We build handling equipment, and our customers are press shops and coil stores that move dies, coils and assemblies between crane bays. Today they use forklifts that are too small or rail carts that can't leave their track. They need a trackless heavy transfer cart: a low, flat, self-propelled platform that crosses an ordinary plant floor without rails or a trailing cable. One operator walks beside it and steers it by remote control.

The cart works indoors, among dust and oil. It must halt by itself for anything in its path. Customers' cranes lift it empty by four slings, at 45 to 60 degrees from level. A dead cart must be towable. Any battery on board must be ventilated to EN 62485-3, even with a load covering the deck.

This is a mid-priced industrial machine: buyers compare prices, but pay for a cart that lasts. The maker is a steel fabricator. Its cutting table is 4 m long, and none of its machine tools takes a whole welded frame.

| Need | Target or limit |
|---|---|
| Yearly volume | 60 |
| Payload | 10 t about the deck's middle, up to 200 mm to one side |
| Set-down shock | counts as 15 t about the middle |
| Smallest foot under a load | 2.5 t on 100 x 100 mm |
| Deck | at least 4.2 x 1.8 m, at most 600 mm high |
| Whole cart | within 5.4 x 2.2 m, at most 6 t empty |
| Speed | 15 m/min |
| Turning round | within an 8.5 m circle |
| Slope | 3%, laden |
| Floor | one wheel 25 mm out of plane; 40 mm ground clearance |
| Load of one wheel on the floor | at most 65 kN, with 10 t |
| Travel on one charge or filling | 3 h |
| Stop control | within 2.5 m anywhere along either side |

## Design

**What the loads come to**

I allow 5.3 t for the cart, so it weighs 15.3 t laden, or 150 kN. Rolling takes about 2% of that, 3 kN. The 3% slope adds 4.5 kN and a start in 2 s another 1.9 kN, 9.4 kN in all. Three cases size the frame: 15 t landing about the middle, a 2.5 t foot anywhere on the deck, and 10 t set down carelessly toward the rear.

**Turning a long cart in 8.5 m**

Steered front wheels are the familiar answer. With a 3.1 m wheelbase and 45 degrees of lock, the far corner swings at √(4.1² + 3.65²) = 5.5 m, an 11 m circle. Four steered drives would fit, but need four steering motors. I use two fixed driven wheels, steered by their difference in speed, with two casters at the other end. The cart turns about the middle of its drive axle, and the far corner swings at √(3.65² + 1.0²) = 3.8 m.

The deck is 4,800 x 2,000 mm and 530 high. The drive axle lies 1,250 behind the middle and the caster swivels 1,850 ahead of it.

**Keeping every wheel on a bad floor**

On four rigid supports, a 25 mm step can leave two diagonal wheels carrying everything: 150 / 2 = 75 kN each, over the floor's limit. So the casters hang on a cross beam that rocks on a 70 mm pin, and the cart stands on three points. The beam rocks 1.5 degrees each way, which over 1,350 mm between swivels is 35 mm. Pads end its travel.

The price is that the drive wheels alone resist a load set to one side. Centred, each carries up to 46 kN, with the casters swung forward. A 200 mm offset adds 98 x 0.2 / 1.6 = 12 kN, making 58 kN. I size the drive wheel for 59 kN. The 15 t shock gives 58 to 61 kN, depending on how the casters stand.

**Casters that the drives can swing**

A laden caster carries 31.5 kN. One 160 mm wide wheel would scrub with about 0.6 x 31.5 kN x 40 mm = 760 N m. With 80 N m in the swivel and 140 mm of trail, starting a turn on the spot would take 37 kN m, more than the drives have. Twin 80 mm wheels that turn separately, with crowned treads, bring my estimate down to 330 N m and 18 kN m. Each pair runs on sealed ball bearings in a welded fork, under a sealed slewing ring.

**Drives: torque and wheel load kept apart**

Each drive wheel is 350 mm in diameter and 180 wide. A 400 mm wheel would run into the mounting plate, whose underside is 375 above the floor. A 2.5 kW, 1,500 rpm motor works through 110:1, so the wheel turns at 13.6 rpm: 15.0 m/min. The motor's 15.9 N m x 110 x 0.85 gives 1,490 N m at the wheel, or 17 kN from both against the 9.4 needed. Set against each other, the drives turn the cart with 13.6 kN m, or 24.7 at the 2,700 N m peak.

Putting the wheel on the reducer's own shaft would save parts, but hang 59 kN on that shaft. Instead, the wheel's shaft runs in two spherical roller bearings and a gear coupling brings only torque. Six fitted bolts in the coupling take the brake's 30 x 110 = 3,300 N m: 7.3 kN on 95 mm² each, 77 MPa.

For towing, two star knobs under the rear end are wound in ten turns to release the brakes. A released cart can't brake, so it is pulled by a rigid bar, pinned to an eye at the caster end that is welded to the deck and its edge channel. At twice the 9.4 kN of a laden start on the slope, the eye's narrowest section, 48 x 20 mm, sees 20 MPa. It is to be marked 15 m/min, as the wheels still turn the motors.

**A shallow frame round a deep battery**

Two hollow sections, 200 x 120 x 16, run the length of the cart with 500 mm clear between them. Ten tonnes standing 650 mm behind the drive axle bends them with 64 kN m. Over two sections of 298 cm³ that is 107 MPa, in S235. Between the axles a 300 mm deep belly stiffens each. Outriggers and ribs carry the 10 mm deck out to a channel round the edge.

Twenty-four lead-acid cells of 330 Ah hold 15.8 kWh. Lithium would be lighter, but the mass limit doesn't demand it and the price counts against it. The cells stand in two trays between the beams, under a hatch that must carry payload too. Its 13 ribs, with their share of plate, take a 2.5 t foot at about 120 MPa.

A load can cover the hatch's gap, so the well breathes through its front wall. EN 62485-3 asks for 4.3 m³/h of air, or for an inlet and an outlet of 120 cm² each. Two windows give 133 cm² in all, and a fan adds 65 m³/h.

**Accuracy without machining the frame**

At 60 a year, sawn sections and laser-cut plate, welded in jigs, need little tooling. The deck is cut in two halves to suit the table. Seats for bearings and reducers are milled as loose blocks and welded on. Shims then level each bearing housing, and jack screws square it, 4 mm either way. Slots in the housing's foot let the bolts follow.

Wheel cores are sand-cast in steel and housings in ductile iron, with draft, and stock where they are machined. Polyurethane is cured onto the cores. Shafts and the pivot pin are 42CrMo4; the rocking beam and forks are S355. Skirts are flat 3 mm sheet. The four plastic surrounds of the corner stop buttons are printed, which needs no mould.

**Stopping, wiring and lifting**

Four stop buttons sit at the corners and a fifth on the control panel. All open two loops of a safety relay, which drops both brakes and the main contactor. Each end has an obstacle sensor whose signal is on only while the way is clear, so a broken wire also stops the cart.

Battery leads pass through a sleeve in the left belly beam. Signal looms cross between the trays on a rail, and motor cables run in conduit.

Four lifting lugs slide out 230 mm, until their eyes stand 160 beyond the deck and 192 below its top. A sling that runs straight across the cart then clears the deck's edge if it is steeper than about 50 degrees. The rear lugs are nearer the middle than the front ones and carry about 65% of the weight, 17 kN each. At 45 degrees a sling pushes such a lug inward with as much, and a 16 mm pin holds it at 85 MPa of shear. If one front sling hangs slack, one rear lug takes half the weight, 26 kN, and its pin 129 MPa, which the pin's maker must confirm.

**Building and servicing**

The frame is welded face down, then painted. Wheel units go on next, then gear motors, the rocking beam with its casters, the electrical boxes and the looms. The filled trays are lowered in last, before skirts and hatch close the cart. In service each tray hooks out full through the hatch, the switchgear slides out on one plate, and skirts come off with M6 screws.

**Check against the brief**

- Payload and shock: missed. The 15 t shock can put 61 kN on a drive wheel that is sized for 59. The wheel, its shaft and bearings must be sized for 87 kN, to cover a load set too far back and to one side as well, and then tested.
- 2.5 t foot: to be tested. The widest plate field is 250 mm, where 24.5 kN x 250 / 8 on a strip of 4.2 cm³ gives about 182 MPa.
- Deck and overall size: met, 4.8 x 2.0 m for 4.2 x 1.8, 530 mm high of 600, and 4.88 m long of 5.4 over the towing eye, with the lifting lugs pushed in.
- Mass: 5.3 t, to be weighed.
- Speed: 15.0 m/min at rated motor speed, with nothing in hand. Laden it falls short, as the treads flatten a little, so the reducer needs a slightly lower ratio, to be tested laden.
- Turning: the circle is met, at 7.6 m of 8.5. The start from rest is to be tested: it needs about 18 kN m, above the continuous 13.6, so the drives can do it only for seconds at a time.
- Slope: met, 9.4 kN of 17.
- Floor: met, 35 mm of twist for 25, 50 mm of clearance for 40 and 58 kN on a wheel of 65.
- Three hours' travel: to be tested. Using 80% of the charge allows a mean of 4.2 kW; level rolling takes 0.75 kW at the wheels.
- Stop control: met, at most 2.25 m away, of 2.5.
- Halting for obstacles: missed in a turn, as no sensor watches the sides. Straight ahead it is to be tested: one sensor an end may not see the full 2 m width. Safety laser scanners at two opposite corners, which see all four sides, must replace both sensors, at a higher price.
- Ventilation: to be tested. The windows lead into a pocket under the deck, which gas can leave only below the 120 mm deep beams round it. A duct must first lead the fan's air past these beams into the open.
- Lifting: missed between 45 and about 50 degrees, where a sling straight across the cart rubs on the deck's edge. The lugs must slide out 60 mm further, so that their eyes stand 220 beyond the deck and 192 below its top; their grip in the tubes must be worked out anew.
- Towing: met, with brakes released by hand and an eye for a rigid bar.
- Remote control: a radio receiver takes the travel commands, and stops the cart if the link is lost. It still lacks its hand transmitter, and its range is to be tested.
- Dust and oil: missed at the hatch's gap. The wheels' and swivels' bearings are sealed and the cabinet's lid has a gasket, but the control panel needs one too.
- Long life: not shown. Fatigue must be worked out for frame and rocking beam, whose neck sees 170 MPa under a caster's 45 kN.
- Price: not costed. Quotes for the bought parts must come in before release.

Three weak spots remain. Ten tonnes set wholly more than about 650 mm behind the drive axle tips the cart (5.3 t x 1.25 m / 10 t). Just short of that, each drive wheel carries 75 kN, or one of them 75 + 12 = 87 kN with the load 200 mm to one side, though it is sized for 59 and the floor takes 65. So a red line, 400 mm long, must be painted across the hatch at the deck's middle, and a load's centre of gravity belongs over it. If the cart tips all the same, two feet under the main beams catch it. They end 55 mm above the floor: their far edge dips 0.88 m x 3% = 26 mm at the foot of a slope, and the floor may be 25 mm out. Ten tonnes at the deck's very end press them down with (98 x 1.15 - 52 x 1.25) / 0.88 = 54 kN. A cart that tips freely strikes them harder, which is to be tested. The brakes can put 3,300 N m through a reducer rated at 2,700, which its maker must accept as a shock load. The hatch's open 4 mm gap lets spilt oil into the battery well, so it must get a seal.

The model that follows doesn't have the scanners, the longer lug travel, the stronger drive wheels, the fan's duct, the lower ratio, the seals of hatch and panel, the transmitter or the painted marks yet. I hold back its release for all of these.

design.py (build123d, millimetres) builds the pieces and their assembly, and ends with product, the parts list, where each made piece names the folder of its shop programs. Its other words: bodies: what moves as one, the first standing still; joins: how the copies of a body hold; joints: a tree, each at 0 in the pose drawn; stops: copies that meet at the end of a range; couples: gears, screws, belts and cables; followers: pushed along until they touch; rolls: how it runs on the floor; order: each copy with the way it comes from, and how far; show: about six seconds of the product at work; along: threaded on before the wire is fixed; carries: the load of its use; yearly: how many are made in a year; spec: the ratings, loads, sizes and flows of such a product; drives: what moves each axis; tools: tool points with their payload; unit: two parts of one bought reducer or screw; harnesses: wires and cables with their ends, holds and runs, cut to length. Part 1 of 5:

FILE: design.py
"""Trackless transfer cart, 10 t: a welded deck on two driven wheels and two twin-wheel casters, steered by the difference in wheel speed.

x runs across the cart, y along it (the driven end is at -y), z up from the floor. Copies are numbered left (-x) before right.
"""

import math

from build123d import *


# ---- Deck and band
LENGTH, WIDTH, HEIGHT = 4800, 2000, 530
DECK_T, DECK_R, OVERHANG = 10, 5, 13
BAND_H, BAND_W, BAND_T = 120, 60, 8
DECK_Z = HEIGHT - DECK_T
GRID_Z = DECK_Z - BAND_H
BAND_X, BAND_Y = WIDTH / 2 - OVERHANG, LENGTH / 2 - OVERHANG
INNER_X, INNER_Y = BAND_X - BAND_W, BAND_Y - BAND_W
HATCH_W, HATCH_L, HATCH_R = 492, 2040, 10  # battery hatch
HATCH_GAP = 4  # open all round
HATCH_RIB, HATCH_RIBS, HATCH_RIB_PITCH, LEDGE = (484, 25, 50), 13, 165, (25, HATCH_L, 30)
LEDGE_Z = DECK_Z - HATCH_RIB[2]
HATCH_EYES = [(x, y) for x in (-200, 200) for y in (-950, 950)]  # M10, for eye bolts

# ---- Frame under the deck
BEAM_X, CHORD_W, CHORD_T, CHORD_R, CAP_T = 350, 200, 16, 24, 10
CHORD_IN, CHORD_OUT = BEAM_X - CHORD_W / 2, BEAM_X + CHORD_W / 2
BAY = INNER_X - CHORD_OUT
BELLY_Y, BELLY_L, BELLY_H, BELLY_W, BELLY_R, BELLY_SLOPE = 290, 2600, 300, 150, 40, 45
PLATE_T, HEAVY_T, RIB_T, FIT_UP = 20, 25, 15, 0.3
FLANGE_SHORT, SNIPE = 20, 12
BELLY_Z = GRID_Z - BELLY_H
SLEEVE_D, SLEEVE_T, SLEEVE_L, SLEEVE_Z = 140, 6, 170, 205
BOX_W, BOX_T, BOX_R = 100, 12, 18  # with the chord's round corner, this wall leaves a flare-bevel groove with a root gap of 3
DRIVE_Y, WHEELBASE = -1250, 3100
CASTER_Y = DRIVE_Y + WHEELBASE
LUG_YS = (-770, 1460)
MOUNT_BEAM_YS = (DRIVE_Y - 170, DRIVE_Y + 170)
SIDE_BEAM_YS = (*MOUNT_BEAM_YS, *LUG_YS)
CROSS_YS = (-2050, -1740, 1460)
WELL_END, WELL_WINDOW = 1050, (170, 12, 120, 56)  # the battery well's front wall; its windows: place, rise, width, height
FAN, FAN_BORE, FAN_HUB, FAN_PITCH = (80, 80, 25), 76, 32, 71.5
FAN_SCREWS = [(s * FAN_PITCH / 2, e * FAN_PITCH / 2) for s in (-1, 1) for e in (-1, 1)]
OUTRIGGER_YS, END_RIB_YS = (-320, 320, 700, 1080), (-1900, 2080)
BULKHEAD_YS = (1000, 1260)
RIB_XS = (610, 770)
MID_RIB = (LUG_YS[0] + BOX_W / 2, LUG_YS[1] - BOX_W / 2)
REAR_RIB = (-INNER_Y, MOUNT_BEAM_YS[0] - BOX_W / 2)
FLAT_RIB, FRONT_RIB_XS, WELL_RIB_X = (30, 45), (570, 690, 810), 85
FRONT_RIB = (LUG_YS[1] + BOX_W / 2, END_RIB_YS[1] - PLATE_T / 2)
NOSE_RIB = (END_RIB_YS[1] + PLATE_T / 2, INNER_Y)
WELL_RIB = (WELL_END + PLATE_T, CROSS_YS[-1] - BAND_W / 2)
LOOM_X, LOOM_Z, HIGH_LOOM_X, HIGH_LOOM_Z, RIB_HOLE = 690, 350, 500, 475, 28
LUG_X, LUG_TAIL, LUG_H, LUG_BAR_T, LUG_HEAD_T, LUG_EYE, LUG_EYE_EDGE, LUG_TRAVEL = 930, 450, 100, 40, 25, 50, 2, 230  # along a lug, sizes run outward from its eye
LUG_TUBE, LUG_STOP_X, LUG_PLUNGER_X, LUG_SLOT = (60, 120, 8, 16), -420, -90, 19  # hollow section to EN 10210-2: width, height, wall, corner
LUG_CHAMFER = 7  # the lug's long edges clear the tube's round inside corners
LUG_TUBE_Z = GRID_Z - LUG_TUBE[1]
LUG_Z = LUG_TUBE_Z + LUG_TUBE[2] + LUG_H / 2
LUG_STOP = (LUG_STOP_X, LUG_TUBE_Z + LUG_TUBE[1] / 2 - LUG_Z)
LOCK_D, LOCK_STROKE, LOCK_STEM, LOCK_HOLE = 16, 20, 8, 22  # the hole lets the lug cock in its tube without lifting on the pin
PLUNGER_D, PLUNGER_THREAD, PLUNGER_L = 24, 28, 55
LOCK_HOLES = [(LUG_PLUNGER_X - out, 0) for out in (0, LUG_TRAVEL)]
BEARER_L, BEARER_W, BEARER_T, BEARER_YS = 800, 120, 15, (-620, 0, 620)
HANGER_L, HANGER_W, HANGER_T, HANGER_X, HANGER_Y = 420, 40, 25, 500, 290
HANGER_XS = (545, 810, 900)
BRIDGE_T, BRIDGE_L, BRIDGE_H, BRIDGE_R, BRIDGE_SLOT = 6, 60, 30, 10, 14
RAIL_D, RAIL_XS = 14, (-450, 545)
RAIL_Z = SLEEVE_Z + SLEEVE_D / 2 - SLEEVE_T - RAIL_D / 2
TOW_EYE, TOW_REACH = (80, 20, 32), 40  # width, thickness, bore; the bore's middle lies this far beyond the deck's end
TIP_FOOT, TIP_FOOT_AT = (60, 100, GRID_Z - 55), (305, -2080)  # ends 55 above the floor

# ---- Skirts and what looks through them
SKIRT_Z, SHEET_T, SHEET_R, SEAM = 120, 3, 3, 2
SKIRT_H = GRID_Z - SKIRT_Z
SCREW_ZS, SEAM_SCREW, CORNER_SCREW = (20, 262), 15, 25  # heights from the skirt's lower edge
POST_W, POST_T, SEAM_POST_W, CORNER_W, CORNER_T = 40, 15, 60, 50, 6
SIDE_SEAMS, REAR_POST_Y, RECESS = (-940, 965), -1690, {-1: 300, 1: 250}
END_SEAM, END_POST_X = 370, {-1: -310, 1: -275}
LIFT_W, LIFT_H, WINDOW_R = 220, 120, 8
SENSOR_WINDOW, LAMP_WINDOW, CHARGE_WINDOW = (172, 289, 84, 102), (-185, 303, 64, 56), (430, 212, 64, 56)  # place, z, width, height
WARNING_Z, SENSOR_Z, LAMP_Z, CHARGE_Z = 304, 257, 289, 198
SOUNDER_AT, SPARE_AT, SOUNDER_PITCH, SPARE_PITCH, SOUNDER_CASE = (-720, 145), (488, 250), 22, 28, (70, 50, 40)
VENT_YS, VENT_Z, VENT_HOLE, VENT_R, VENT_SLOT, VENT_ARC, VENT_WINDOW = (-1180, 1780), 288, 52, 84, 18, 80, (70, 76, 30, 3)  # window: rise, width, height, corner
SLIT, SLIT_R, SLIT_HALF, SLIT_SHOULDER, SLIT_BRIDGE = 4, 128, 150, 42, 10  # the slit round these openings
STOP_Y, STOP_Z = 2245, 303
SURROUND, SURROUND_R, CUP, CUP_DEPTH = (115, 120), 14, (68, 78), 19
SURROUND_SCREWS = [(x, y) for x in (-47, 47) for y in (-49, 49)]
BARREL_D, BARREL_L, BARREL_HOLE, PANEL_NUT_T = 22, 30, 22.3, 5  # IEC 60947-5-1 mounting hole D22
BRACKET_T, BRACKET_BACK, BRACKET_LIP, BRACKET_BOLT = 5, 45, 42, 26
UNIT_BACK = BRACKET_BACK - BRACKET_T + SHEET_T  # from a bracket's face to the skirt's
LAMP_BRACKET, LAMP_BRACKET_BOLTS = (500, 175), (-105, 105)
CHARGE_BRACKET, CHARGE_BRACKET_BOLTS = (150, 235), (-55, 55)
CHARGE_SOCKET = (60, 24, 10, 20)  # width, height, and the wells of its contacts

# ---- Drive wheels; along the axle, sizes run outward from the wheel's middle
TRACK, WHEEL_D, WHEEL_W, TREAD_T, TREAD_R, TREAD_CROWN = 1600, 350, 180, 25, 8, 1
AXLE_Z = WHEEL_D / 2
HUB_D, HUB_L, HUB_BORE, RIM_T, WEB_T = 136, 150, 80, 22, 36
CAST_DRAFT, POCKET_DRAFT, CAST_R, CAST_STOCK = 1.5, 4, 8, 3.5
WHEEL_KEY, COUPLING_KEY = (22, 14, 125, 9), (18, 11, 110, 7)  # DIN 6885 A: width, height, length, depth in the shaft
KEY_PLAY = 0.4
MB14, MB11, MB_T, MB_TAB = (70, 85, 98, 66.5), (55, 67, 81, 52.5), 1.5, 8  # DIN 5406: bore, root, outside, across bore and tab
SHAFT_GROOVE, AXLE_GROOVE, GROOVE_PAST = (10, 5, 30, 4), (10, 7, 32, 5.5), 8  # for their tabs, sized like a keyseat
WEDGE_WASHER = (21.4, 39, 3.4)  # DIN 25201 pair for M20
BEARING_22214, KM14, WHEEL_SEAL, COVER_SEAL = (70, 125, 31), (70, 92, 12), (90, 110, 12), (60, 80, 8)  # bore, outside, width
SEAT_FROM, RELIEF, SHAFT_END, THREAD_END, STUB_END, STUB_D = 114, 4, 160, 160, 300, 60
SEAT_TO = SEAT_FROM + BEARING_22214[2]
M6_FIT, S6_FIT, SLIP_FIT, SEAL_TIGHT, DRIVE_RACE, CASTER_RACE = 0.02, 0.07, 0.03, 0.3, 106, 96
HOUSING_W, HOUSING_BODY_W, HOUSING_HALF, HOUSING_R, HOUSING_H, BOSS_D = 60, 44, 105, 70, 130, 184
HOUSING_WALL, HOUSING_FILLET, FLOAT = 16, 3, 0.3
HOUSING_FROM = SEAT_FROM - HOUSING_WALL
FOOT_L, FOOT_W, FOOT_T, FOOT_SPOT, FOOT_HOLE, SPOT_D, FOOT_BOLTS = 360, 56, 30, 2, 24, 48, (-150, 150)
COVER_D, COVER_T, COVER_PCD, COVER_BORE, COVER_RECESS, COVER_SCREWS = 178, 16, 152, 112, 5, 4
COVER_THREAD, COVER_DRILL, NIPPLE_THREAD = 19, 25, 10
SPIGOT_L = HOUSING_W - HOUSING_WALL - BEARING_22214[2]
MOUNT_L, MOUNT_W = 975, 460
MOUNT_Z = GRID_Z - HEAVY_T
# The welded frame is too large for the mill: seats are milled loose and welded on in a jig, and shims and jack screws align the drives
PEDESTAL_L, PEDESTAL_STOP, HOUSING_SHIM, JACK_Z, JACK_GAP, JACK_L = 420, 24, (176, FOOT_W, 4), 13, 4, 45
PEDESTAL_SEAT = FOOT_L + 2 * JACK_GAP
FOOT_SLOT = 20 + 2 * JACK_GAP  # the foot slides on its M20 bolts as far as the jack screws push it
PEDESTAL_H = MOUNT_Z - AXLE_Z - HOUSING_H - HOUSING_SHIM[2]
PEDESTAL_THREAD, PEDESTAL_DRILL = 38, 48
COUPLING_HUB, COUPLING_GAP, COUPLING_FLANGE_T, COUPLING_PCD = 120, 5, 16, 150  # shaft ends 60 x 120
FITTED_BOLT, COUPLING_RING = (11, 30, 50), (80, 90, COUPLING_GAP)  # DIN 609 M10: shank k6, its length, whole length; the ring that centres both halves
COUPLING_X = TRACK / 2 - STUB_END - COUPLING_GAP / 2
REDUCER_X, REDUCER_W, REDUCER_NOSE, REDUCER_FOOT_T, MOTOR_RISE, CLEARANCE = 250, 200, 280, 28, 25, 50
REDUCER_FOOT, REDUCER_BOLT_XS, REDUCER_BOLT_YS = (300, 270), (-125, 125), (-100, 100)
REDUCER_BOLTS = [(x, y) for x in REDUCER_BOLT_XS for y in REDUCER_BOLT_YS]
REDUCER_PAD, PAD_STOP, SEAT_PLAY, SHIM_L, SHIM_T = (310, 45, 10), 10, 1, 66, 2
REDUCER_TOP = MOUNT_Z - REDUCER_PAD[2] - SHIM_T - AXLE_Z
BULL_D, QUILL_D, QUILL_BEARING, NOSE_T = 200, 50, (80, -46, -30), 20
OUTPUT_L = COUPLING_X - COUPLING_GAP / 2 - REDUCER_X
RATIO, MOTOR_RPM, MOTOR_W, EFFICIENCY = 110, 1500, 2500, 0.85
FLANGE_D, FLANGE_T, FLANGE_PCD, FLANGE_SPIGOT, MOTOR_SHAFT = 250, 14, 215, 180, 28  # IEC 60072 flange FF215
MOTOR_D, MOTOR_L, COWL_L, TERMINAL_BOX_AT, GLAND_X, GLAND_Y = 168, 290, 120, 210, -85, 125
TERMINAL_BOX, VARISTOR, VARISTOR_STUD, VARISTOR_AT, COIL_GLAND, COIL_GLAND_H = (120, 75, 110), (27, 14), 8, (-28, GLAND_Y), (32, GLAND_Y), 14
BOX_BACK = TERMINAL_BOX_AT + TERMINAL_BOX[2] / 2

# ---- Hand release of the brakes
LEVER, LEVER_Z, LEVER_SWING, YOKE, YOKE_PIN = (165, 24, 6), 32, 5, (162, 172, 16), (8, 68)  # yoke: bore, outside, width; its pins: diameter, inner end
RELEASE_ARM, RELEASE_GAP, RELEASE_TRAVEL, RELEASE_L, RELEASE_GUIDE_D = 150, 3, 15, 460, 12
RELEASE_X, RELEASE_Z = REDUCER_X + RELEASE_ARM, AXLE_Z + MOTOR_RISE
RELEASE_TIP = DRIVE_Y - REDUCER_NOSE - MOTOR_L - LEVER_Z - LEVER[2] / 2 - RELEASE_GAP
RELEASE_POST_Y, RELEASE_GUIDE_Y, STAR_KNOB = -2255, -1900, (50, 32, 18)  # knob: diameter, height, depth of thread

# ---- Rocking beam and casters
CASTER_X, CASTER_D, CASTER_W, CASTER_CROWN, TRAIL = 675, 300, 80, 3, 140  # each caster has two such wheels
CASTER_HUB_D, CASTER_RIM_T, CASTER_WEB_T, CASTER_MID_BORE = 150, 18, 40, 100
BEARING_6212, AXLE_RING, KM11 = (60, 110, 22), (60.1, 75, 6), (55, 75, 11)
TWIN_X, STACK_X = (CASTER_W + AXLE_RING[2]) / 2, CASTER_W + AXLE_RING[2] / 2
CHEEK_X, CHEEK_HALF, CHEEK_R, AXLE_HEAD = STACK_X + AXLE_RING[2], 100, 62, (86, 12)
CUP_FROM, CUP_SEAT = CASTER_W / 2 - BEARING_6212[2], BEARING_6212[1] - 0.03  # N7: the outer rings turn with the wheel
AXLE_FLAT, HEAD_GAP, AXLE_STOP = 38, 1, (50, 20, 10)
FORK_Z, FORK_D, FORK_HOLE, PILOT_H, PILOT_PLAY, PAD_SEAT_D, FORK_SEAT_D = 320, 336, 100, 3, 0.1, 250, 220
FORK_JIG_HOLES, PAD_JIG_HOLES = ([(s * x, e * y) for s in (-1, 1) for e in (-1, 1)] for x, y in ((55, 70), (115, 115)))
RING_D, RING_RACE, RING_BORE, RING_H, RING_STEP, RING_THREAD = 320, 232, 140, 45, 5, 25
OUTER_PCD, OUTER_BOLTS, INNER_PCD, INNER_BOLTS = 290, 12, 170, 8
SEAT_T = HEAVY_T - PILOT_H
RING_Z = FORK_Z + SEAT_T
PAD_Z, PAD_L = RING_Z + RING_H, 280
PIVOT_Z, PIN_D, PIN_PLAY, WELD_PLAY = 265, 70, 0.06, 0.2
PIVOT_BORE = PIN_D + 0.3  # the plates are bored loose and welded on a mandrel, which holds them in line to 0.2; the pin stands still in them
INNER_CHEEK_BORE, OUTER_CHEEK_BORE = AXLE_RING[1] + WELD_PLAY, BEARING_6212[0] + WELD_PLAY
ROCKER_W, ROCKER_TOP, ROCKER_TOP_L, DIAPHRAGM_X, DIAPHRAGM_H = 400, 380, 880, 340, 150
ROCKER_IN = ROCKER_W - 2 * HEAVY_T
ROCKER_PLATE_Z = 350
NECK_D, NECK_FLAT, NECK_PLAY, NECK_FROM = 112, 53, 0.4, (ROCKER_IN - FIT_UP) / 2
BOSS_OD, BOSS_ID, BUSH_D, BUSH_L, BUSH_FLANGE, BUSH_TIGHT, END_PLAY = 120, 80, 85, 70, (105, 5), 0.09, 0.5
BUSH_BORE = PIN_D + 0.2  # as turned; pressing in closes it by about 0.08
PIVOT_GAP = ROCKER_W / 2 + BUSH_FLANGE[1] + END_PLAY + SHIM_T  # the shims take up 4 of welding error between the plates
PIVOT_FACE = PIVOT_GAP + HEAVY_T
PIN_ENDS, KEEPER, KEEPER_DEPTH, KEEPER_PLAY, KEEPER_SCREWS = (-235, 255), (130, 50, 10), 10, 0.4, (-40, 40)
KEEPER_Y = PIN_D / 2 - KEEPER_DEPTH + KEEPER[1] / 2
STOP_PAD, ROCK = (60, 40, 10), 1.5
GUSSET_X, GUSSET_L, GUSSET_H = 110, 100, 290
JIG_HOLE, PIVOT_JIG_HOLES = 8, [(-180, 180), (180, 180), (-70, -55), (70, -55)]

# ---- Battery
CELL, CELL_GAP, CELL_ROWS, POLE_D, POLE_H, POLE_Y, POLE_THREAD = (181, 136, 330), 1, 6, 24, 20, 31, 20
CELL_DX, CELL_DY = CELL[0] + CELL_GAP, CELL[1] + CELL_GAP
BLOCK_W, BLOCK_L, PACKER_T, PACKER_H = 2 * CELL_DX - CELL_GAP, CELL_ROWS * CELL_DY - CELL_GAP, 5, 230
CELL_JUMP, TRAY_JUMP, POLE_SCREW_L = CELL_DY - 2 * POLE_Y, 210, 22
SHORT_LINK, LONG_LINK, LINK_W, LINK_T, MINUS_T = 61, 182, 28, 4, 6
LUG_T, PALM_T = 2, 4.5  # palms of cable lugs to 16 mm2, and of 70 mm2
POLE_FUSE_X, POLE_FUSE_H = 45, 26
TRAY_Y = TRAY_JUMP / 2 + POLE_Y + (CELL_ROWS - 1) / 2 * CELL_DY
TRAY_W, TRAY_L = BLOCK_W + 2 * (PACKER_T + SHEET_T), BLOCK_L + 2 * PACKER_T
TRAY_H, TRAY_EAR, TRAY_LIP, TRAY_END_T, TRAY_END_H = 240, 40, 14, 6, 300
HOOK_X, HOOK_Z, HOOK_D = 150, 374, 36
TRAY_Z = BELLY_Z - RIB_T
TRAY_BOLTS = [(x, y) for y in (-40, 40) for x in (-140, 140)]
POLE_Z = TRAY_Z + SHEET_T + CELL[2] + POLE_H

# ---- Cabinet (left) and control box (right)
CASE_W, CASE_LIP, CASE_FRAME_T, ROOF_T, GASKET_T, GASKET_SHUT = 540, 36, 6, 2, 3, 2
CASE_TOP = GRID_Z - HANGER_T - ROOF_T
CABINET_BACK, CABINET_FRONT, CABINET_Z, CABINET_OPENING = 500, 950, 60, (490, 275)
CONTROL_BACK, CONTROL_FRONT, CONTROL_Z, CONTROL_OPENING = 780, 960, 120, (444, 166)
CABINET_L = CABINET_FRONT - SHEET_T - GASKET_SHUT - CASE_FRAME_T - CABINET_BACK - SHEET_T
CONTROL_L = CONTROL_FRONT - SHEET_T - CASE_FRAME_T - CONTROL_BACK - SHEET_T
CABINET_H, CONTROL_H = CASE_TOP - CABINET_Z, CASE_TOP - CONTROL_Z
LID_MID, HANDLE_AT, HANDLE_HALF = 165, 110, 48
LID_EDGE, LID_SHOULDER, LID_THREAD = (CABINET_H - CABINET_OPENING[1]) / 4, SHEET_T + GASKET_SHUT, 9
LID_SCREWS = [(-257, LID_MID), (257, LID_MID)] + [(x, y) for y in (LID_EDGE, CABINET_H - LID_EDGE) for x in (-240, -80, 80, 240)]  # the upper and lower rows
HANDLE_SCREWS = [(HANDLE_AT - HANDLE_HALF, LID_MID), (HANDLE_AT + HANDLE_HALF, LID_MID)]
PANEL, PANEL_Z = (494, 196), 270
PANEL_SCREWS = [(x, y) for x in (-235, 235) for y in (-85, 85)]
CONTROLS = {"key": (-185, 5), "pendant": (-110, 0), "stop": (0, 3), "meter": (10, 60), "mode": (80, 5), "light": (140, 5),
            "ready": (195, 25), "fault": (195, -40), "reset": (-50, -50), "speed": (110, -55), "aerial": (-110, 62)}
PENDANT_D, PENDANT_L, PENDANT_THREAD = 36, 22, 12
TRUNK_Z, POWER_Y, POWER_Z, ENTRY_Z, CHARGE_ENTRY_X = 248, 30, 185, 155, -692  # cable entries
ENTRY, LOOM_ENTRY, CONDUIT_D, TRUNK_D, LEAD_D, LOOM_D, FAN_LEAD_D = 40, 64, 31, 14.5, 12.5, 8.5, 4.5  # the holes pass finished plugs and lugs, and split grommets close them
LOOM_WAYS = {"Panel": (0, 0, LEAD_D), "Rear": (-12, 9, LOOM_D), "Front": (12, 9, LOOM_D)}  # side by side along the loom rail: y, rise, diameter

# ---- In the cabinet, from the middle of the heat plate
CHASSIS, CHASSIS_X = (415, 480, 10), -722
CHASSIS_Z = CABINET_Z + SHEET_T + CHASSIS[2]
CHASSIS_SCREWS = [(x, y) for x in (-195, 195) for y in (-228, 228)]
CLINCH_M6 = (8.7, 0.9, 11, 4)  # shank and body: diameter, height
EAR_T, UNIT_H, BUS_H = 4, 55, 65
CONTROLLER_AT = [(-90, -140), (-90 + LONG_LINK, -140)]
PLUS_Y, MINUS_Y, PHASE_Y, PHASE_XS, SOCKET_X = 48, 2, -38, (-36, 0, 36), 70
CONTACTOR_POLE, COIL_SOCKET = 34, 18
FUSE_POLES, FUSE_TAPS = [(-55, -15), (55, -15)], [(-20, 22), (20, 22)]  # input and drive; control and charge
CONTACTOR_AT = (CONTROLLER_AT[1][0], CONTROLLER_AT[1][1] + PLUS_Y + SHORT_LINK + CONTACTOR_POLE)
FEED_Y = CONTACTOR_AT[1] + CONTACTOR_POLE
FUSE_AT = (CONTACTOR_AT[0] - SHORT_LINK - FUSE_POLES[1][0], FEED_Y - FUSE_POLES[1][1])
ISOLATOR, ISOLATOR_POLE, ISOLATOR_POST, ISOLATOR_NECK, ISOLATOR_SHAFT = (60, 110, 56), 40, 40, 14, (6, 40)
ISOLATOR_AT, ISOLATOR_H = (-143, FEED_Y + ISOLATOR_POLE), CABINET_Z + LID_MID - CHASSIS_Z
STAND_X, ISOLATOR_STAND, STAND_BOLTS = ISOLATOR_AT[0] - ISOLATOR[0] / 2 - BRACKET_T, (52, 180), (-13, 13)
STAND_TAPS = [(STAND_X + BRACKET_BOLT, ISOLATOR_AT[1] + y) for y in STAND_BOLTS]
RISER_RUN, RISER_RISE = FUSE_AT[0] + FUSE_POLES[0][0] - ISOLATOR_AT[0], ISOLATOR_H + ISOLATOR_POST - BUS_H - LINK_T
CONVERTER_AT, RECEIVER_AT, RELAY_AT, MODULE, MODULE_SOCKET = (148, 168), (82, 168), (-24, -32), (56, 110, 40), 38
CONTROLLER_EARS = [(x, y) for x in (-75, 75) for y in (-68, 68)]
SIDE_EARS, FUSE_EARS, MODULE_EARS = [(-37, 0), (37, 0)], [(0, -42), (0, 42)], [(0, -63), (0, 63)]
RELAY_EARS = [(y, x) for x, y in MODULE_EARS]
UNIT_SCREWS = [(x + u, y + v) for (x, y), ears in [(CONTROLLER_AT[0], CONTROLLER_EARS), (CONTROLLER_AT[1], CONTROLLER_EARS), (CONTACTOR_AT, SIDE_EARS),
               (RELAY_AT, RELAY_EARS), (FUSE_AT, FUSE_EARS), (CONVERTER_AT, MODULE_EARS), (RECEIVER_AT, MODULE_EARS)] for u, v in ears]
BOARD, BOARD_AT, SPACER_H = (190, 130, 1.6), (-85, 172), 12
BOARD_HOLES = [(x, y) for x in (-89, 0, 89) for y in (-59, 59)]
SPACER_SPOTS = [(BOARD_AT[0] + x, BOARD_AT[1] + y) for x, y in BOARD_HOLES]
SOCKETS = {  # the logic board's sockets, with the net on each pin
    "J1": ["+24V", "GND"],
    "J2": ["RUN", "GND", "RESTART", "CHECKED"],
    "J3": ["KEY", "GND", "SPEED_L", "DIR_L", "PULSE_L", "ENABLE", "SAFE", "READY_L"],
    "J4": ["KEY", "GND", "SPEED_R", "DIR_R", "PULSE_R", "ENABLE", "READY_L", "READY"],
    "J5": ["CHAIN", "UNPLUGGED"],
    "J6": ["RADIO", "GND", "FWD", "REV", "LEFT", "RIGHT", "STOP_A3", "STOP_B3", "STOP_A4", "STOP_B4"],
    "J7": ["STOP_A0", "STOP_B0", "STOP_A1", "STOP_B1", "GND", "AUX", "CLEAR_REAR", "AUX", "WARN", "LIGHT", "GND", "AUX", "HORN"],
    "J8": ["STOP_A1", "STOP_B1", "STOP_A2", "STOP_B2", "GND", "AUX", "CLEAR_FRONT", "AUX", "WARN", "LIGHT", "GND", "FAN", "GND"],
    "J9": ["STOP_A2", "STOP_B2", "STOP_A3", "STOP_B3", "STOP_A3", "STOP_B3", "STOP_A4", "STOP_B4", "START", "RESTART"],
    "J10": ["COMMAND", "RADIO", "GND", "FWD", "REV", "LEFT", "RIGHT", "GND", "SPEED", "+5V"],
    "J11": ["CONTROL", "KEY", "GND", "RUN", "FAULT", "AUX", "AUX", "LIGHT"],
    "J12": ["SAFE", "GND", "UNPLUGGED", "UNPLUGGED", "START", "CHECKED", "STOP_A0", "STOP_B0", "STOP_A4", "STOP_B4"],
    "J13": ["CONTROL", "GND", "KEY", "GND"],
}

# ---- Standard parts
CLEAR = {3: 3.2, 4: 4.5, 5: 5.5, 6: 7, 8: 9, 10: 11, 12: 13.5, 20: 22}
HEX_HEAD = {8: (13, 5.3), 10: (16, 6.4), 12: (18, 7.5), 20: (30, 12.5)}
CAP_HEAD = {4: (7, 3), 5: (8.5, 4), 6: (10, 5), 12: (18, 10)}
BUTTON_HEAD = {3: (5.7, 1.65, 2), 4: (7.6, 2.2, 2.5), 6: (10.5, 3.3, 4)}
NYLON_NUT = {4: (7, 3.2, 6.6, 5), 6: (10, 5.2, 9.4, 7), 10: (16, 8.4, 15, 11.4)}
HEX_NUT = {10: (16, 8.4), 24: (36, 12)}

SIDES, NAMES = (-1, 1), ("left", "right")
X, Y, Z = Vector(1, 0, 0), Vector(0, 1, 0), Vector(0, 0, 1)
UP = (Align.CENTER, Align.CENTER, Align.MIN)
STAND = (Align.CENTER, Align.MIN)
CUT = Mode.SUBTRACT


# ======== Features that many pieces share

def circles(spots, d):
    """Round holes in the open sketch."""
    with Locations(*spots):
        Circle(d / 2, mode=CUT)


def window(x, y, w, h, r=WINDOW_R):
    with Locations((x, y)):
        RectangleRounded(w, h, r, mode=CUT)


def rounds(d, z0, z1, spots=((0, 0),), mode=Mode.ADD):
    """Bosses or bores along z in the open part."""
    with Locations(*[(x, y, z0) for x, y in spots]):
        Cylinder(d / 2, z1 - z0, align=UP, mode=mode)


def block(w, l, z0, z1, spots=((0, 0),), mode=Mode.ADD):
    with Locations(*[(x, y, z0) for x, y in spots]):
        Box(w, l, z1 - z0, align=UP, mode=mode)


def bolt_circle(pcd, count, start=0.0):
    turns = [math.radians(start + k * 360 / count) for k in range(count)]
    return [(pcd / 2 * math.cos(a), pcd / 2 * math.sin(a)) for a in turns]


def outline(points, plane=Plane.XY):
    """A sketch through the points; a third number rounds that corner."""
    with BuildSketch(plane) as sketch:
        area = sum(a[0] * b[1] - a[1] * b[0] for a, b in zip(points, points[1:] + points[:1]))
        Polygon(*[p[:2] for p in (points if area > 0 else points[::-1])], align=None)
        for x, y, r in (p for p in points if len(p) == 3):
            fillet(sketch.vertices().sort_by_distance((x, y, 0))[0], r)
    return sketch.sketch


def half_section(points):
    """(radius, z) points, to revolve about z."""
    return outline(points, Plane.XZ)


def ring_section(bore, d, z0, z1, edge=0.5):
    r, big = bore / 2, d / 2
    return half_section([(r + edge, z0), (big - edge, z0), (big, z0 + edge), (big, z1 - edge), (big - edge, z1), (r + edge, z1), (r, z1 - edge), (r, z0 + edge)])


def box_section(w, h, wall, r):
    with BuildSketch() as sketch:
        RectangleRounded(w, h, r)
        RectangleRounded(w - 2 * wall, h - 2 * wall, r - wall, mode=CUT)
    return sketch.sketch


def channel_section():
    with BuildSketch() as sketch:
        Rectangle(BAND_H, BAND_W, align=STAND)
        with Locations((0, BAND_T)):
            Rectangle(BAND_H - 2 * BAND_T, BAND_W, align=STAND, mode=CUT)
    return sketch.sketch


def bent_section(middle, t, r):
    """A sheet of thickness t along its middle line, seen from the edge, with inside radius r at each bend."""
    points = [Vector(p) for p in middle]
    ways = [(b - a).normalized() for a, b in zip(points, points[1:])]
    faces = {1: [], -1: []}
    for point, before, after in zip(points, ways[:1] + ways, ways + ways[-1:]):
        across, turn = Z.cross(before + after) / (1 + before.dot(after)), before.cross(after).Z
        for side, face in faces.items():
            corner = point + across * (side * t / 2)
            face.append((corner.X, corner.Y) + ((r if turn * side > 0 else r + t,) if abs(turn) > 1e-9 else ()))
    return outline(faces[-1] + faces[1][::-1], Plane.XZ)


def keyseat(key, shaft_d, z):
    """The outline of a key on the floor of its seat, on the +x side of a shaft."""
    with BuildSketch(Plane((shaft_d / 2 - key[3], 0, z), x_dir=Z, z_dir=X)) as sketch:
        SlotOverall(key[2], key[0])
    return sketch.sketch


def keyway_reach(key, shaft_d):
    return shaft_d / 2 - key[3] + key[1] + KEY_PLAY


# ======== Frame

def make_deck_half():
    """Two halves, butt-welded and ground flush: the laser's table is 4000 long"""
    with BuildPart() as part:
        with BuildSketch():
            add(outline([(-WIDTH / 2, 0), (WIDTH / 2, 0), (WIDTH / 2, LENGTH / 2, DECK_R), (-WIDTH / 2, LENGTH / 2, DECK_R)]))
            window(0, 0, HATCH_W + 2 * HATCH_GAP, HATCH_L + 2 * HATCH_GAP, HATCH_R + HATCH_GAP)
        extrude(amount=DECK_T)
    return part.part


def make_hatch():
    with BuildPart() as part:
        with BuildSketch():
            RectangleRounded(HATCH_W, HATCH_L, HATCH_R)
            circles(HATCH_EYES, 10)
        extrude(amount=DECK_T)
    return part.part


def make_hatch_rib():
    """Spans the ledges. With its strip of plate it takes a foot of 2.5 t at 120 MPa, and the whole 10 t on 400 x 400 at 135."""
    with BuildPart() as part:
        Box(*HATCH_RIB)
    return part.part


def make_hatch_ledge():
    with BuildPart() as part:
        Box(*LEDGE)
    return part.part


def band_channel(half, taps=()):
    """Mitred at both ends; the lower flange (+x) is tapped M8 for a bracket."""
    with BuildPart() as part:
        extrude(channel_section(), half, both=True)
        extrude(outline([(0, -half), (BAND_W, BAND_W - half), (BAND_W, half - BAND_W), (0, half)], Plane.YZ), BAND_H, both=True, mode=Mode.INTERSECT)
        for z in taps:
            with Locations(Plane((BAND_H / 2, BRACKET_BACK - BRACKET_BOLT, z), z_dir=X)):
                Hole(4, BAND_T)
    return part.part


LEFT_CHANNEL_TAPS = [-CHARGE_WINDOW[0] - y for y in CHARGE_BRACKET_BOLTS]


def make_left_channel():
    return band_channel(BAND_Y, LEFT_CHANNEL_TAPS)


def make_right_channel():
    return band_channel(BAND_Y)


def make_end_channel():
    return band_channel(BAND_X, LAMP_BRACKET_BOLTS)


def make_main_chord():
    with BuildPart() as part:
        extrude(box_section(CHORD_W, BAND_H, CHORD_T, CHORD_R), INNER_Y, both=True)
    return part.part


def make_chord_cap():
    """Welded into each end of a chord, to keep water out."""
    with BuildPart() as part:
        with BuildSketch():
            RectangleRounded(CHORD_W - 2 * CHORD_T - FIT_UP, BAND_H - 2 * CHORD_T - FIT_UP, CHORD_R - CHORD_T)
        extrude(amount=CAP_T)
    return part.part


BELLY_FLAT = BELLY_L / 2 - BELLY_H / math.tan(math.radians(BELLY_SLOPE))


def make_belly_web():
    with BuildPart() as part:
        with BuildSketch():
            add(outline([(-BELLY_FLAT, 0, BELLY_R), (BELLY_FLAT, 0, BELLY_R), (BELLY_L / 2, BELLY_H), (-BELLY_L / 2, BELLY_H)]))
            circles([(-BELLY_Y, SLEEVE_Z - BELLY_Z)], SLEEVE_D + FIT_UP)
        extrude(amount=HEAVY_T)
    return part.part


def belly_flange_line():
    slope, rise = math.radians(BELLY_SLOPE), BELLY_H - FLANGE_SHORT
    knee = BELLY_FLAT + RIB_T / 2 * math.tan(slope / 2)
    tip = knee + rise / math.tan(slope)
    return [(-tip, rise), (-knee, 0), (knee, 0), (tip, rise)]


def make_belly_flange():
    with BuildPart() as part:
        extrude(bent_section(belly_flange_line(), RIB_T, BELLY_R), CHORD_W / 2, both=True)
    return part.part


def make_cable_sleeve():
    with BuildPart() as part:
        Cylinder(SLEEVE_D / 2, SLEEVE_L)
        Hole(SLEEVE_D / 2 - SLEEVE_T)
    return part.part


def make_axle_beam():
    with BuildPart() as part:
        extrude(box_section(BOX_W, BAND_H, BOX_T, BOX_R), CHORD_IN, both=True)
    return part.part


def make_side_beam():
    with BuildPart() as part:
        extrude(box_section(BOX_W, BAND_H, BOX_T, BOX_R), BAY / 2, both=True)
    return part.part


def make_cross_beam():
    with BuildPart() as part:
        extrude(channel_section(), CHORD_IN, both=True)
    return part.part


def make_vent_beam():
    x, *opening = WELL_WINDOW
    with BuildPart() as part:
        with BuildSketch():
            Rectangle(2 * CHORD_IN, BAND_H)
            circles([(0, 0)], FAN_BORE)
            circles(FAN_SCREWS, 4)
            for side in SIDES:
                window(side * x, *opening)
        extrude(amount=PLATE_T)
    return part.part


def make_bulkhead():
    half = BEAM_X - BELLY_W / 2
    with BuildPart() as part:
        with BuildSketch():
            Rectangle(2 * half, BELLY_H - 2 * PLATE_T)
            circles([(0, 0)], SLEEVE_D)
        extrude(amount=PLATE_T)
    return part.part


def rib_top():
    """The part of an outrigger between chord and band, with a tongue that reaches into the channel; its corners are sniped to clear the channel's roots."""
    tongue, gap = BAY + BAND_W - BAND_T, BAND_T + 1
    lower = [(BAY, gap), (tongue - SNIPE, gap), (tongue, gap + SNIPE)]
    return lower + [(x, BAND_H - z) for x, z in lower[::-1]] + [(BAY, BAND_H), (0, BAND_H), (0, 0)]


def rib_slots(places, y):
    """Half-depth slots, by which the ribs cross each other."""
    for x, t in places:
        with Locations((x, y)):
            Rectangle(t + 2 * FIT_UP, BAND_H, mode=CUT)


def make_outrigger():
    web, foot = (BELLY_W - CHORD_W) / 2, PLATE_T - BELLY_H
    with BuildPart() as part:
        with BuildSketch():
            add(outline(rib_top() + [(web, 0), (web, foot), (PLATE_T, foot), (BAY, -PLATE_T)]))
            rib_slots([(x - CHORD_OUT, RIB_T) for x in RIB_XS], BAND_H)
            circles([(LOOM_X - CHORD_OUT, LOOM_Z - GRID_Z)], RIB_HOLE)
        extrude(amount=PLATE_T)
    return part.part


def make_rear_outrigger():
    with BuildPart() as part:
        with BuildSketch():
            add(outline(rib_top() + [(BAY, 0)]))
            rib_slots([(x - CHORD_OUT, RIB_T) for x in RIB_XS], BAND_H)
        extrude(amount=PLATE_T)
    return part.part


def make_front_outrigger():
    with BuildPart() as part:
        with BuildSketch():
            add(outline(rib_top() + [(BAY, 0)]))
            circles([(HIGH_LOOM_X - CHORD_OUT, HIGH_LOOM_Z - GRID_Z)], RIB_HOLE)
        extrude(amount=PLATE_T)
    return part.part


def grid_rib(span, crossings):
    with BuildPart() as part:
        with BuildSketch():
            Rectangle(span[1] - span[0], BAND_H, align=Align.MIN)
            rib_slots([(y - span[0], PLATE_T) for y in crossings], 0)
        extrude(amount=RIB_T)
    return part.part


def make_middle_rib():
    return grid_rib(MID_RIB, OUTRIGGER_YS)


def make_rear_rib():
    return grid_rib(REAR_RIB, END_RIB_YS[:1])


def flat_rib(span):
    with BuildPart() as part:
        Box(FLAT_RIB[0], span[1] - span[0], FLAT_RIB[1])
    return part.part


def make_front_rib():
    """Carries the deck over a caster, and is shallow enough for the rocking beam to swing under it."""
    return flat_rib(FRONT_RIB)


def make_nose_rib():
    return flat_rib(NOSE_RIB)


def make_well_rib():
    """Carries the deck ahead of the battery well."""
    return flat_rib(WELL_RIB)


MOUNT_TAPS = [(REDUCER_X + x, y) for x, y in REDUCER_BOLTS]


def make_drive_mount():
    with BuildPart() as part:
        with BuildSketch():
            Rectangle(MOUNT_L, MOUNT_W, align=(Align.MIN, Align.CENTER))
            circles(MOUNT_TAPS, 20)
        extrude(amount=HEAVY_T)
    return part.part


def make_pedestal():
    """Carries a bearing housing on shims; a jack screw in each end sets the wheel square, 4 either way, and takes the tractive force."""
    taps = [(x, 0) for x in FOOT_BOLTS]
    with BuildPart() as part:
        block(PEDESTAL_L, HOUSING_W, -PEDESTAL_H, PEDESTAL_STOP)
        block(PEDESTAL_SEAT, HOUSING_W, 0, PEDESTAL_STOP, mode=CUT)
        rounds(20, -PEDESTAL_THREAD, 0, taps, CUT)
        rounds(17.5, -PEDESTAL_DRILL, 0, taps, CUT)
        with Locations(Plane((0, 0, JACK_Z), z_dir=X)):
            Cylinder(5, PEDESTAL_L, mode=CUT)
    return part.part


PAD_HOLES = [(x, 0) for x in REDUCER_BOLT_YS]


def make_reducer_pad():
    """A pair is welded on while it is screwed to a dummy of the reducer's foot, which lies between the stops."""
    long, wide, t = REDUCER_PAD
    with BuildPart() as part:
        block(long, wide, -t, PAD_STOP)
        block(REDUCER_FOOT[1] + SEAT_PLAY, wide, 0, PAD_STOP, mode=CUT)
        rounds(CLEAR[20], -t, 0, PAD_HOLES, CUT)
    return part.part


def foot_shim(long, wide, t, past):
    """A slotted pack under one bolt, which it reaches past by that much; made up from nothing to twice this thickness, and drawn as one leaf"""
    with BuildPart() as part:
        with BuildSketch():
            with Locations((past - long / 2, 0)):
                RectangleRounded(long, wide, 3)
            with Locations((0, wide / 2)):
                SlotCenterToCenter(wide, CLEAR[20], rotation=90, mode=CUT)
        extrude(amount=t)
    return part.part


def make_reducer_shim():
    return foot_shim(SHIM_L, REDUCER_PAD[1], SHIM_T, SHIM_L / 2)


def make_housing_shim():
    return foot_shim(*HOUSING_SHIM, FOOT_L / 2 - FOOT_BOLTS[1])


RELEASE_POST_L = GRID_Z - RELEASE_Z + POST_W / 2
RELEASE_HOLE = (0, (POST_W - RELEASE_POST_L) / 2)


def release_hanger(hole):
    with BuildPart() as part:
        Box(POST_W, RELEASE_POST_L, POST_T)
        with Locations(RELEASE_HOLE):
            Hole(hole / 2)
    return part.part


def make_release_post():
    """The nut of a brake's release screw, whose knob a hand reaches under the rear skirt."""
    return release_hanger(10)


def make_release_guide():
    return release_hanger(RELEASE_GUIDE_D)


def make_tip_foot():
    """Catches the cart when a load behind the drive axle tips it."""
    with BuildPart() as part:
        Box(*TIP_FOOT)
    return part.part


def make_towing_eye():
    """Takes the pin of a rigid bar, from above."""
    wide, t, bore = TOW_EYE
    with BuildPart() as part:
        with BuildSketch():
            Circle(wide / 2)
            Rectangle(wide, OVERHANG + TOW_REACH, align=(Align.CENTER, Align.MAX))
            circles([(0, 0)], bore)
        extrude(amount=t)
    return part.part


KEEPER_TAPS = [(x, KEEPER_Y) for x in KEEPER_SCREWS]


def make_pivot_plate():
    top, knee, foot = DECK_Z - PIVOT_Z, GRID_Z - PIVOT_Z, 90
    with BuildPart() as part:
        with BuildSketch():
            add(outline([(-CHORD_IN, top), (-CHORD_IN, knee), (-foot, -foot, 40), (foot, -foot, 40), (CHORD_IN, knee), (CHORD_IN, top)]))
            circles([(0, 0)], PIVOT_BORE)
            circles(KEEPER_TAPS, 10)
            circles(PIVOT_JIG_HOLES, JIG_HOLE)
        extrude(amount=HEAVY_T)
    return part.part


def make_pivot_tie():
    """Joins both pivot plates above the beam, so that they take the casters' fore-and-aft force edgewise."""
    with BuildPart() as part:
        block(2 * PIVOT_GAP, BAND_H, 0, PLATE_T)
    return part.part


def make_pivot_gusset():
    with BuildPart() as part:
        extrude(outline([(0, 0), (0, -GUSSET_H), (PLATE_T, -GUSSET_H), (GUSSET_L, -BAND_H), (GUSSET_L, 0)]), PLATE_T)
    return part.part


def make_stop_pad():
    with BuildPart() as part:
        Box(*STOP_PAD)
    return part.part


def make_lifting_lug():
    with BuildPart() as part:
        with BuildSketch():
            Circle(LUG_H / 2)
            Rectangle(LUG_TAIL, LUG_H, align=(Align.MAX, Align.CENTER))
            circles([(0, 0)], LUG_EYE)
            circles([LUG_STOP], 12)
            circles(LOCK_HOLES, LOCK_HOLE)
        extrude(amount=LUG_BAR_T / 2, both=True)
        block(LUG_H, LUG_H, LUG_HEAD_T / 2, LUG_BAR_T / 2, mode=CUT)
        block(LUG_H, LUG_H, -LUG_BAR_T / 2, -LUG_HEAD_T / 2, mode=CUT)
        chamfer([edge for edge in part.edges().filter_by(GeomType.CIRCLE) if math.isclose(edge.radius, LUG_EYE / 2)], LUG_EYE_EDGE)
        chamfer(part.edges().filter_by(Axis.X).group_by(SortBy.LENGTH)[-1], LUG_CHAMFER)
    return part.part


LUG_SLOT_L, LUG_SLOT_X = LUG_TRAVEL + CAP_HEAD[12][0], LUG_STOP_X + LUG_TRAVEL / 2


def make_lug_tube():
    """The head of the lug's stop screw runs in the slot, and meets its ends."""
    with BuildPart() as part:
        extrude(Plane.XY.offset(-LUG_TAIL) * box_section(*LUG_TUBE), LUG_TAIL - LUG_H / 2)
        with BuildSketch(Plane((0, 0, LUG_SLOT_X), x_dir=Z, z_dir=X)):
            SlotOverall(LUG_SLOT_L, LUG_SLOT)
        extrude(amount=LUG_TUBE[0], mode=CUT)
        with Locations(Plane((LUG_TUBE[0] / 2, 0, LUG_PLUNGER_X), z_dir=X)):
            Hole(PLUNGER_D / 2, LUG_TUBE[2])
    return part.part


def make_tray_bearer():
    with BuildPart() as part:
        Box(BEARER_L, BEARER_W, BEARER_T)
        with Locations(*TRAY_BOLTS):
            Hole(5)
    return part.part


HANGER_TAPS = [(x - HANGER_X - HANGER_L / 2, 0) for x in HANGER_XS]


def make_hanger():
    with BuildPart() as part:
        Box(HANGER_L, HANGER_W, HANGER_T)
        with Locations(*HANGER_TAPS):
            Hole(4)
    return part.part


POST_TAPS = [(0, z - SKIRT_H / 2) for z in SCREW_ZS]
SEAM_POST_TAPS = [(s * SEAM_SCREW, y) for s in SIDES for _, y in POST_TAPS]


def make_skirt_post():
    with BuildPart() as part:
        Box(POST_W, SKIRT_H, POST_T)
        with Locations(*POST_TAPS):
            Hole(3)
    return part.part


def make_seam_post():
    with BuildPart() as part:
        Box(SEAM_POST_W, SKIRT_H, POST_T)
        with Locations(*SEAM_POST_TAPS):
            Hole(3)
    return part.part


def make_corner_post():
    with BuildPart() as part:
        extrude(outline([(0, 0), (CORNER_W, 0), (CORNER_W, CORNER_T), (CORNER_T, CORNER_T), (CORNER_T, CORNER_W), (0, CORNER_W)]), SKIRT_H)
        for z in SCREW_ZS:
            with Locations(Plane((CORNER_SCREW, 0, z), z_dir=-Y), Plane((0, CORNER_SCREW, z), z_dir=-X)):
                Hole(3, CORNER_T)
    return part.part


def make_tie_bridge():
    """A slotted tab: the cable tie goes through the slot and round the bar below it."""
    half = BRIDGE_L / 2
    with BuildPart() as part:
        with BuildSketch():
            add(outline([(-half, 0), (half, 0), (half, BRIDGE_H, BRIDGE_R), (-half, BRIDGE_H, BRIDGE_R)]))
            window(0, BRIDGE_H - BRIDGE_T - BRIDGE_SLOT / 2, BRIDGE_L - 2 * BRIDGE_T, BRIDGE_SLOT, BRIDGE_R - BRIDGE_T)
        extrude(amount=BRIDGE_T)
    return part.part


def make_loom_rail():
    with BuildPart() as part:
        rounds(RAIL_D, *RAIL_XS)
    return part.part

# ======== Skirts and their fittings

def vent(x, y):
    """The openings beside a wheel, and the slit round them, which bridges cross."""
    rise, wide, high, _ = VENT_WINDOW
    top, bridge = rise + (high - SLIT) / 2, math.degrees((SLIT_BRIDGE + SLIT) / 2 / SLIT_R)
    circles([(x, y)], VENT_HOLE)
    window(x, y + rise, *VENT_WINDOW[1:])
    for start in (180, 360 - VENT_ARC):
        SlotArc(Edge.make_circle(VENT_R, Plane((x, y, 0)), start, start + VENT_ARC), VENT_SLOT, mode=CUT)
    for start in (180, 240, 300):
        SlotArc(Edge.make_circle(SLIT_R, Plane((x, y, 0)), start + bridge, start + 60 - bridge), SLIT, mode=CUT)
    shoulder = [(wide / 2 + SLIT_BRIDGE, top), (SLIT_HALF, top), (SLIT_HALF, SLIT_SHOULDER), (SLIT_R, SLIT_SHOULDER), (SLIT_R, SLIT_BRIDGE)]
    for (u0, v0), (u1, v1) in zip(shoulder, shoulder[1:]):
        with Locations(*[(x + side * (u0 + u1) / 2, y + (v0 + v1) / 2) for side in SIDES]):
            Rectangle(abs(u1 - u0) + SLIT, abs(v1 - v0) + SLIT, mode=CUT)


def skirt(start, end, rows, windows=(), stop=None, pair=None, vent_at=None):
    """A panel between two places along its side, with a pair of screws at each of rows."""
    with BuildPart() as part:
        with BuildSketch():
            Rectangle(end - start, SKIRT_H, align=Align.MIN)
            circles([(u - start, z) for u in rows for z in SCREW_ZS], CLEAR[6])
            for u, z, *size in windows:
                window(u - start, z - SKIRT_Z, *size)
            if stop:
                window(stop - start, STOP_Z - SKIRT_Z, CUP[0] + 2 * SHEET_T + 1, CUP[1] + 2 * SHEET_T + 1)
                circles([(stop - start + x, STOP_Z - SKIRT_Z + y) for x, y in SURROUND_SCREWS], CLEAR[4])
            if vent_at:
                vent(vent_at - start, VENT_Z - SKIRT_Z)
            if pair:
                (u, z), pitch = pair
                circles([(u - start, z - SKIRT_Z + s * pitch / 2) for s in SIDES], CLEAR[6])
        extrude(amount=SHEET_T)
    return part.part


def lift_window(y):
    return y, GRID_Z, LIFT_W, 2 * LIFT_H, 15


REAR_ROWS = (CORNER_SCREW - BAND_Y, REAR_POST_Y, SIDE_SEAMS[0] - SEAM_SCREW)
FRONT_ROWS = (SIDE_SEAMS[1] + SEAM_SCREW, BAND_Y - CORNER_SCREW)
AFT_ROWS = {s: (SIDE_SEAMS[0] + SEAM_SCREW, -RECESS[s] - POST_W / 2) for s in SIDES}
FORE_ROWS = {s: (RECESS[s] + POST_W / 2, SIDE_SEAMS[1] - SEAM_SCREW) for s in SIDES}
WIDE_ROWS = {e: (CORNER_SCREW - BAND_X, END_POST_X[e], END_SEAM - SEAM_SCREW) for e in SIDES}
NARROW_ROWS = (END_SEAM + SEAM_SCREW, BAND_X - CORNER_SCREW)
SKIN_X, SKIN_Y = BAND_X + SHEET_T, BAND_Y + SHEET_T
AFT_START, FRONT_START, NARROW_START = SIDE_SEAMS[0] + SEAM / 2, SIDE_SEAMS[1] + SEAM / 2, END_SEAM + SEAM / 2


def make_drive_skirt():
    return skirt(-BAND_Y, AFT_START - SEAM, REAR_ROWS, stop=-STOP_Y, vent_at=VENT_YS[0])


def make_caster_skirt():
    return skirt(FRONT_START, BAND_Y, FRONT_ROWS, [lift_window(LUG_YS[1])], stop=STOP_Y, vent_at=VENT_YS[1])


def make_left_aft_skirt():
    return skirt(AFT_START, -RECESS[-1], AFT_ROWS[-1], [lift_window(LUG_YS[0])])


def make_right_aft_skirt():
    return skirt(AFT_START, -RECESS[1], AFT_ROWS[1], [lift_window(LUG_YS[0])])


def make_left_fore_skirt():
    return skirt(RECESS[-1], FRONT_START - SEAM, FORE_ROWS[-1], [CHARGE_WINDOW])


def make_right_fore_skirt():
    return skirt(RECESS[1], FRONT_START - SEAM, FORE_ROWS[1])


def make_rear_wide_skirt():
    return skirt(-SKIN_X, NARROW_START - SEAM, WIDE_ROWS[-1], [SENSOR_WINDOW, LAMP_WINDOW], pair=(SOUNDER_AT, SOUNDER_PITCH))


def make_front_wide_skirt():
    return skirt(-SKIN_X, NARROW_START - SEAM, WIDE_ROWS[1], [SENSOR_WINDOW, LAMP_WINDOW])


def make_rear_narrow_skirt():
    """Two screws blank the place for an optional unit."""
    return skirt(NARROW_START, SKIN_X, NARROW_ROWS, pair=(SPARE_AT, SPARE_PITCH))


def make_front_narrow_skirt():
    return skirt(NARROW_START, SKIN_X, NARROW_ROWS)


def make_stop_surround():
    """A cup that keeps the mushroom within the deck's edge, and 6 proud of the rim for a palm to strike."""
    with BuildPart() as part:
        with BuildSketch():
            RectangleRounded(*SURROUND, SURROUND_R)
            circles(SURROUND_SCREWS, CLEAR[4])
        extrude(amount=SHEET_T)
        with BuildSketch():
            RectangleRounded(CUP[0] + 2 * SHEET_T, CUP[1] + 2 * SHEET_T, WINDOW_R)
        extrude(amount=-CUP_DEPTH - SHEET_T)
        with BuildSketch(Plane.XY.offset(-CUP_DEPTH)):
            RectangleRounded(*CUP, WINDOW_R - SHEET_T)
        extrude(amount=CUP_DEPTH + SHEET_T, mode=CUT)
        Hole(BARREL_HOLE / 2 + 0.1)
    return part.part


def bracket_line(drop):
    return [(-drop, BRACKET_T / 2), (-BRACKET_T / 2, BRACKET_T / 2), (-BRACKET_T / 2, BRACKET_LIP)]
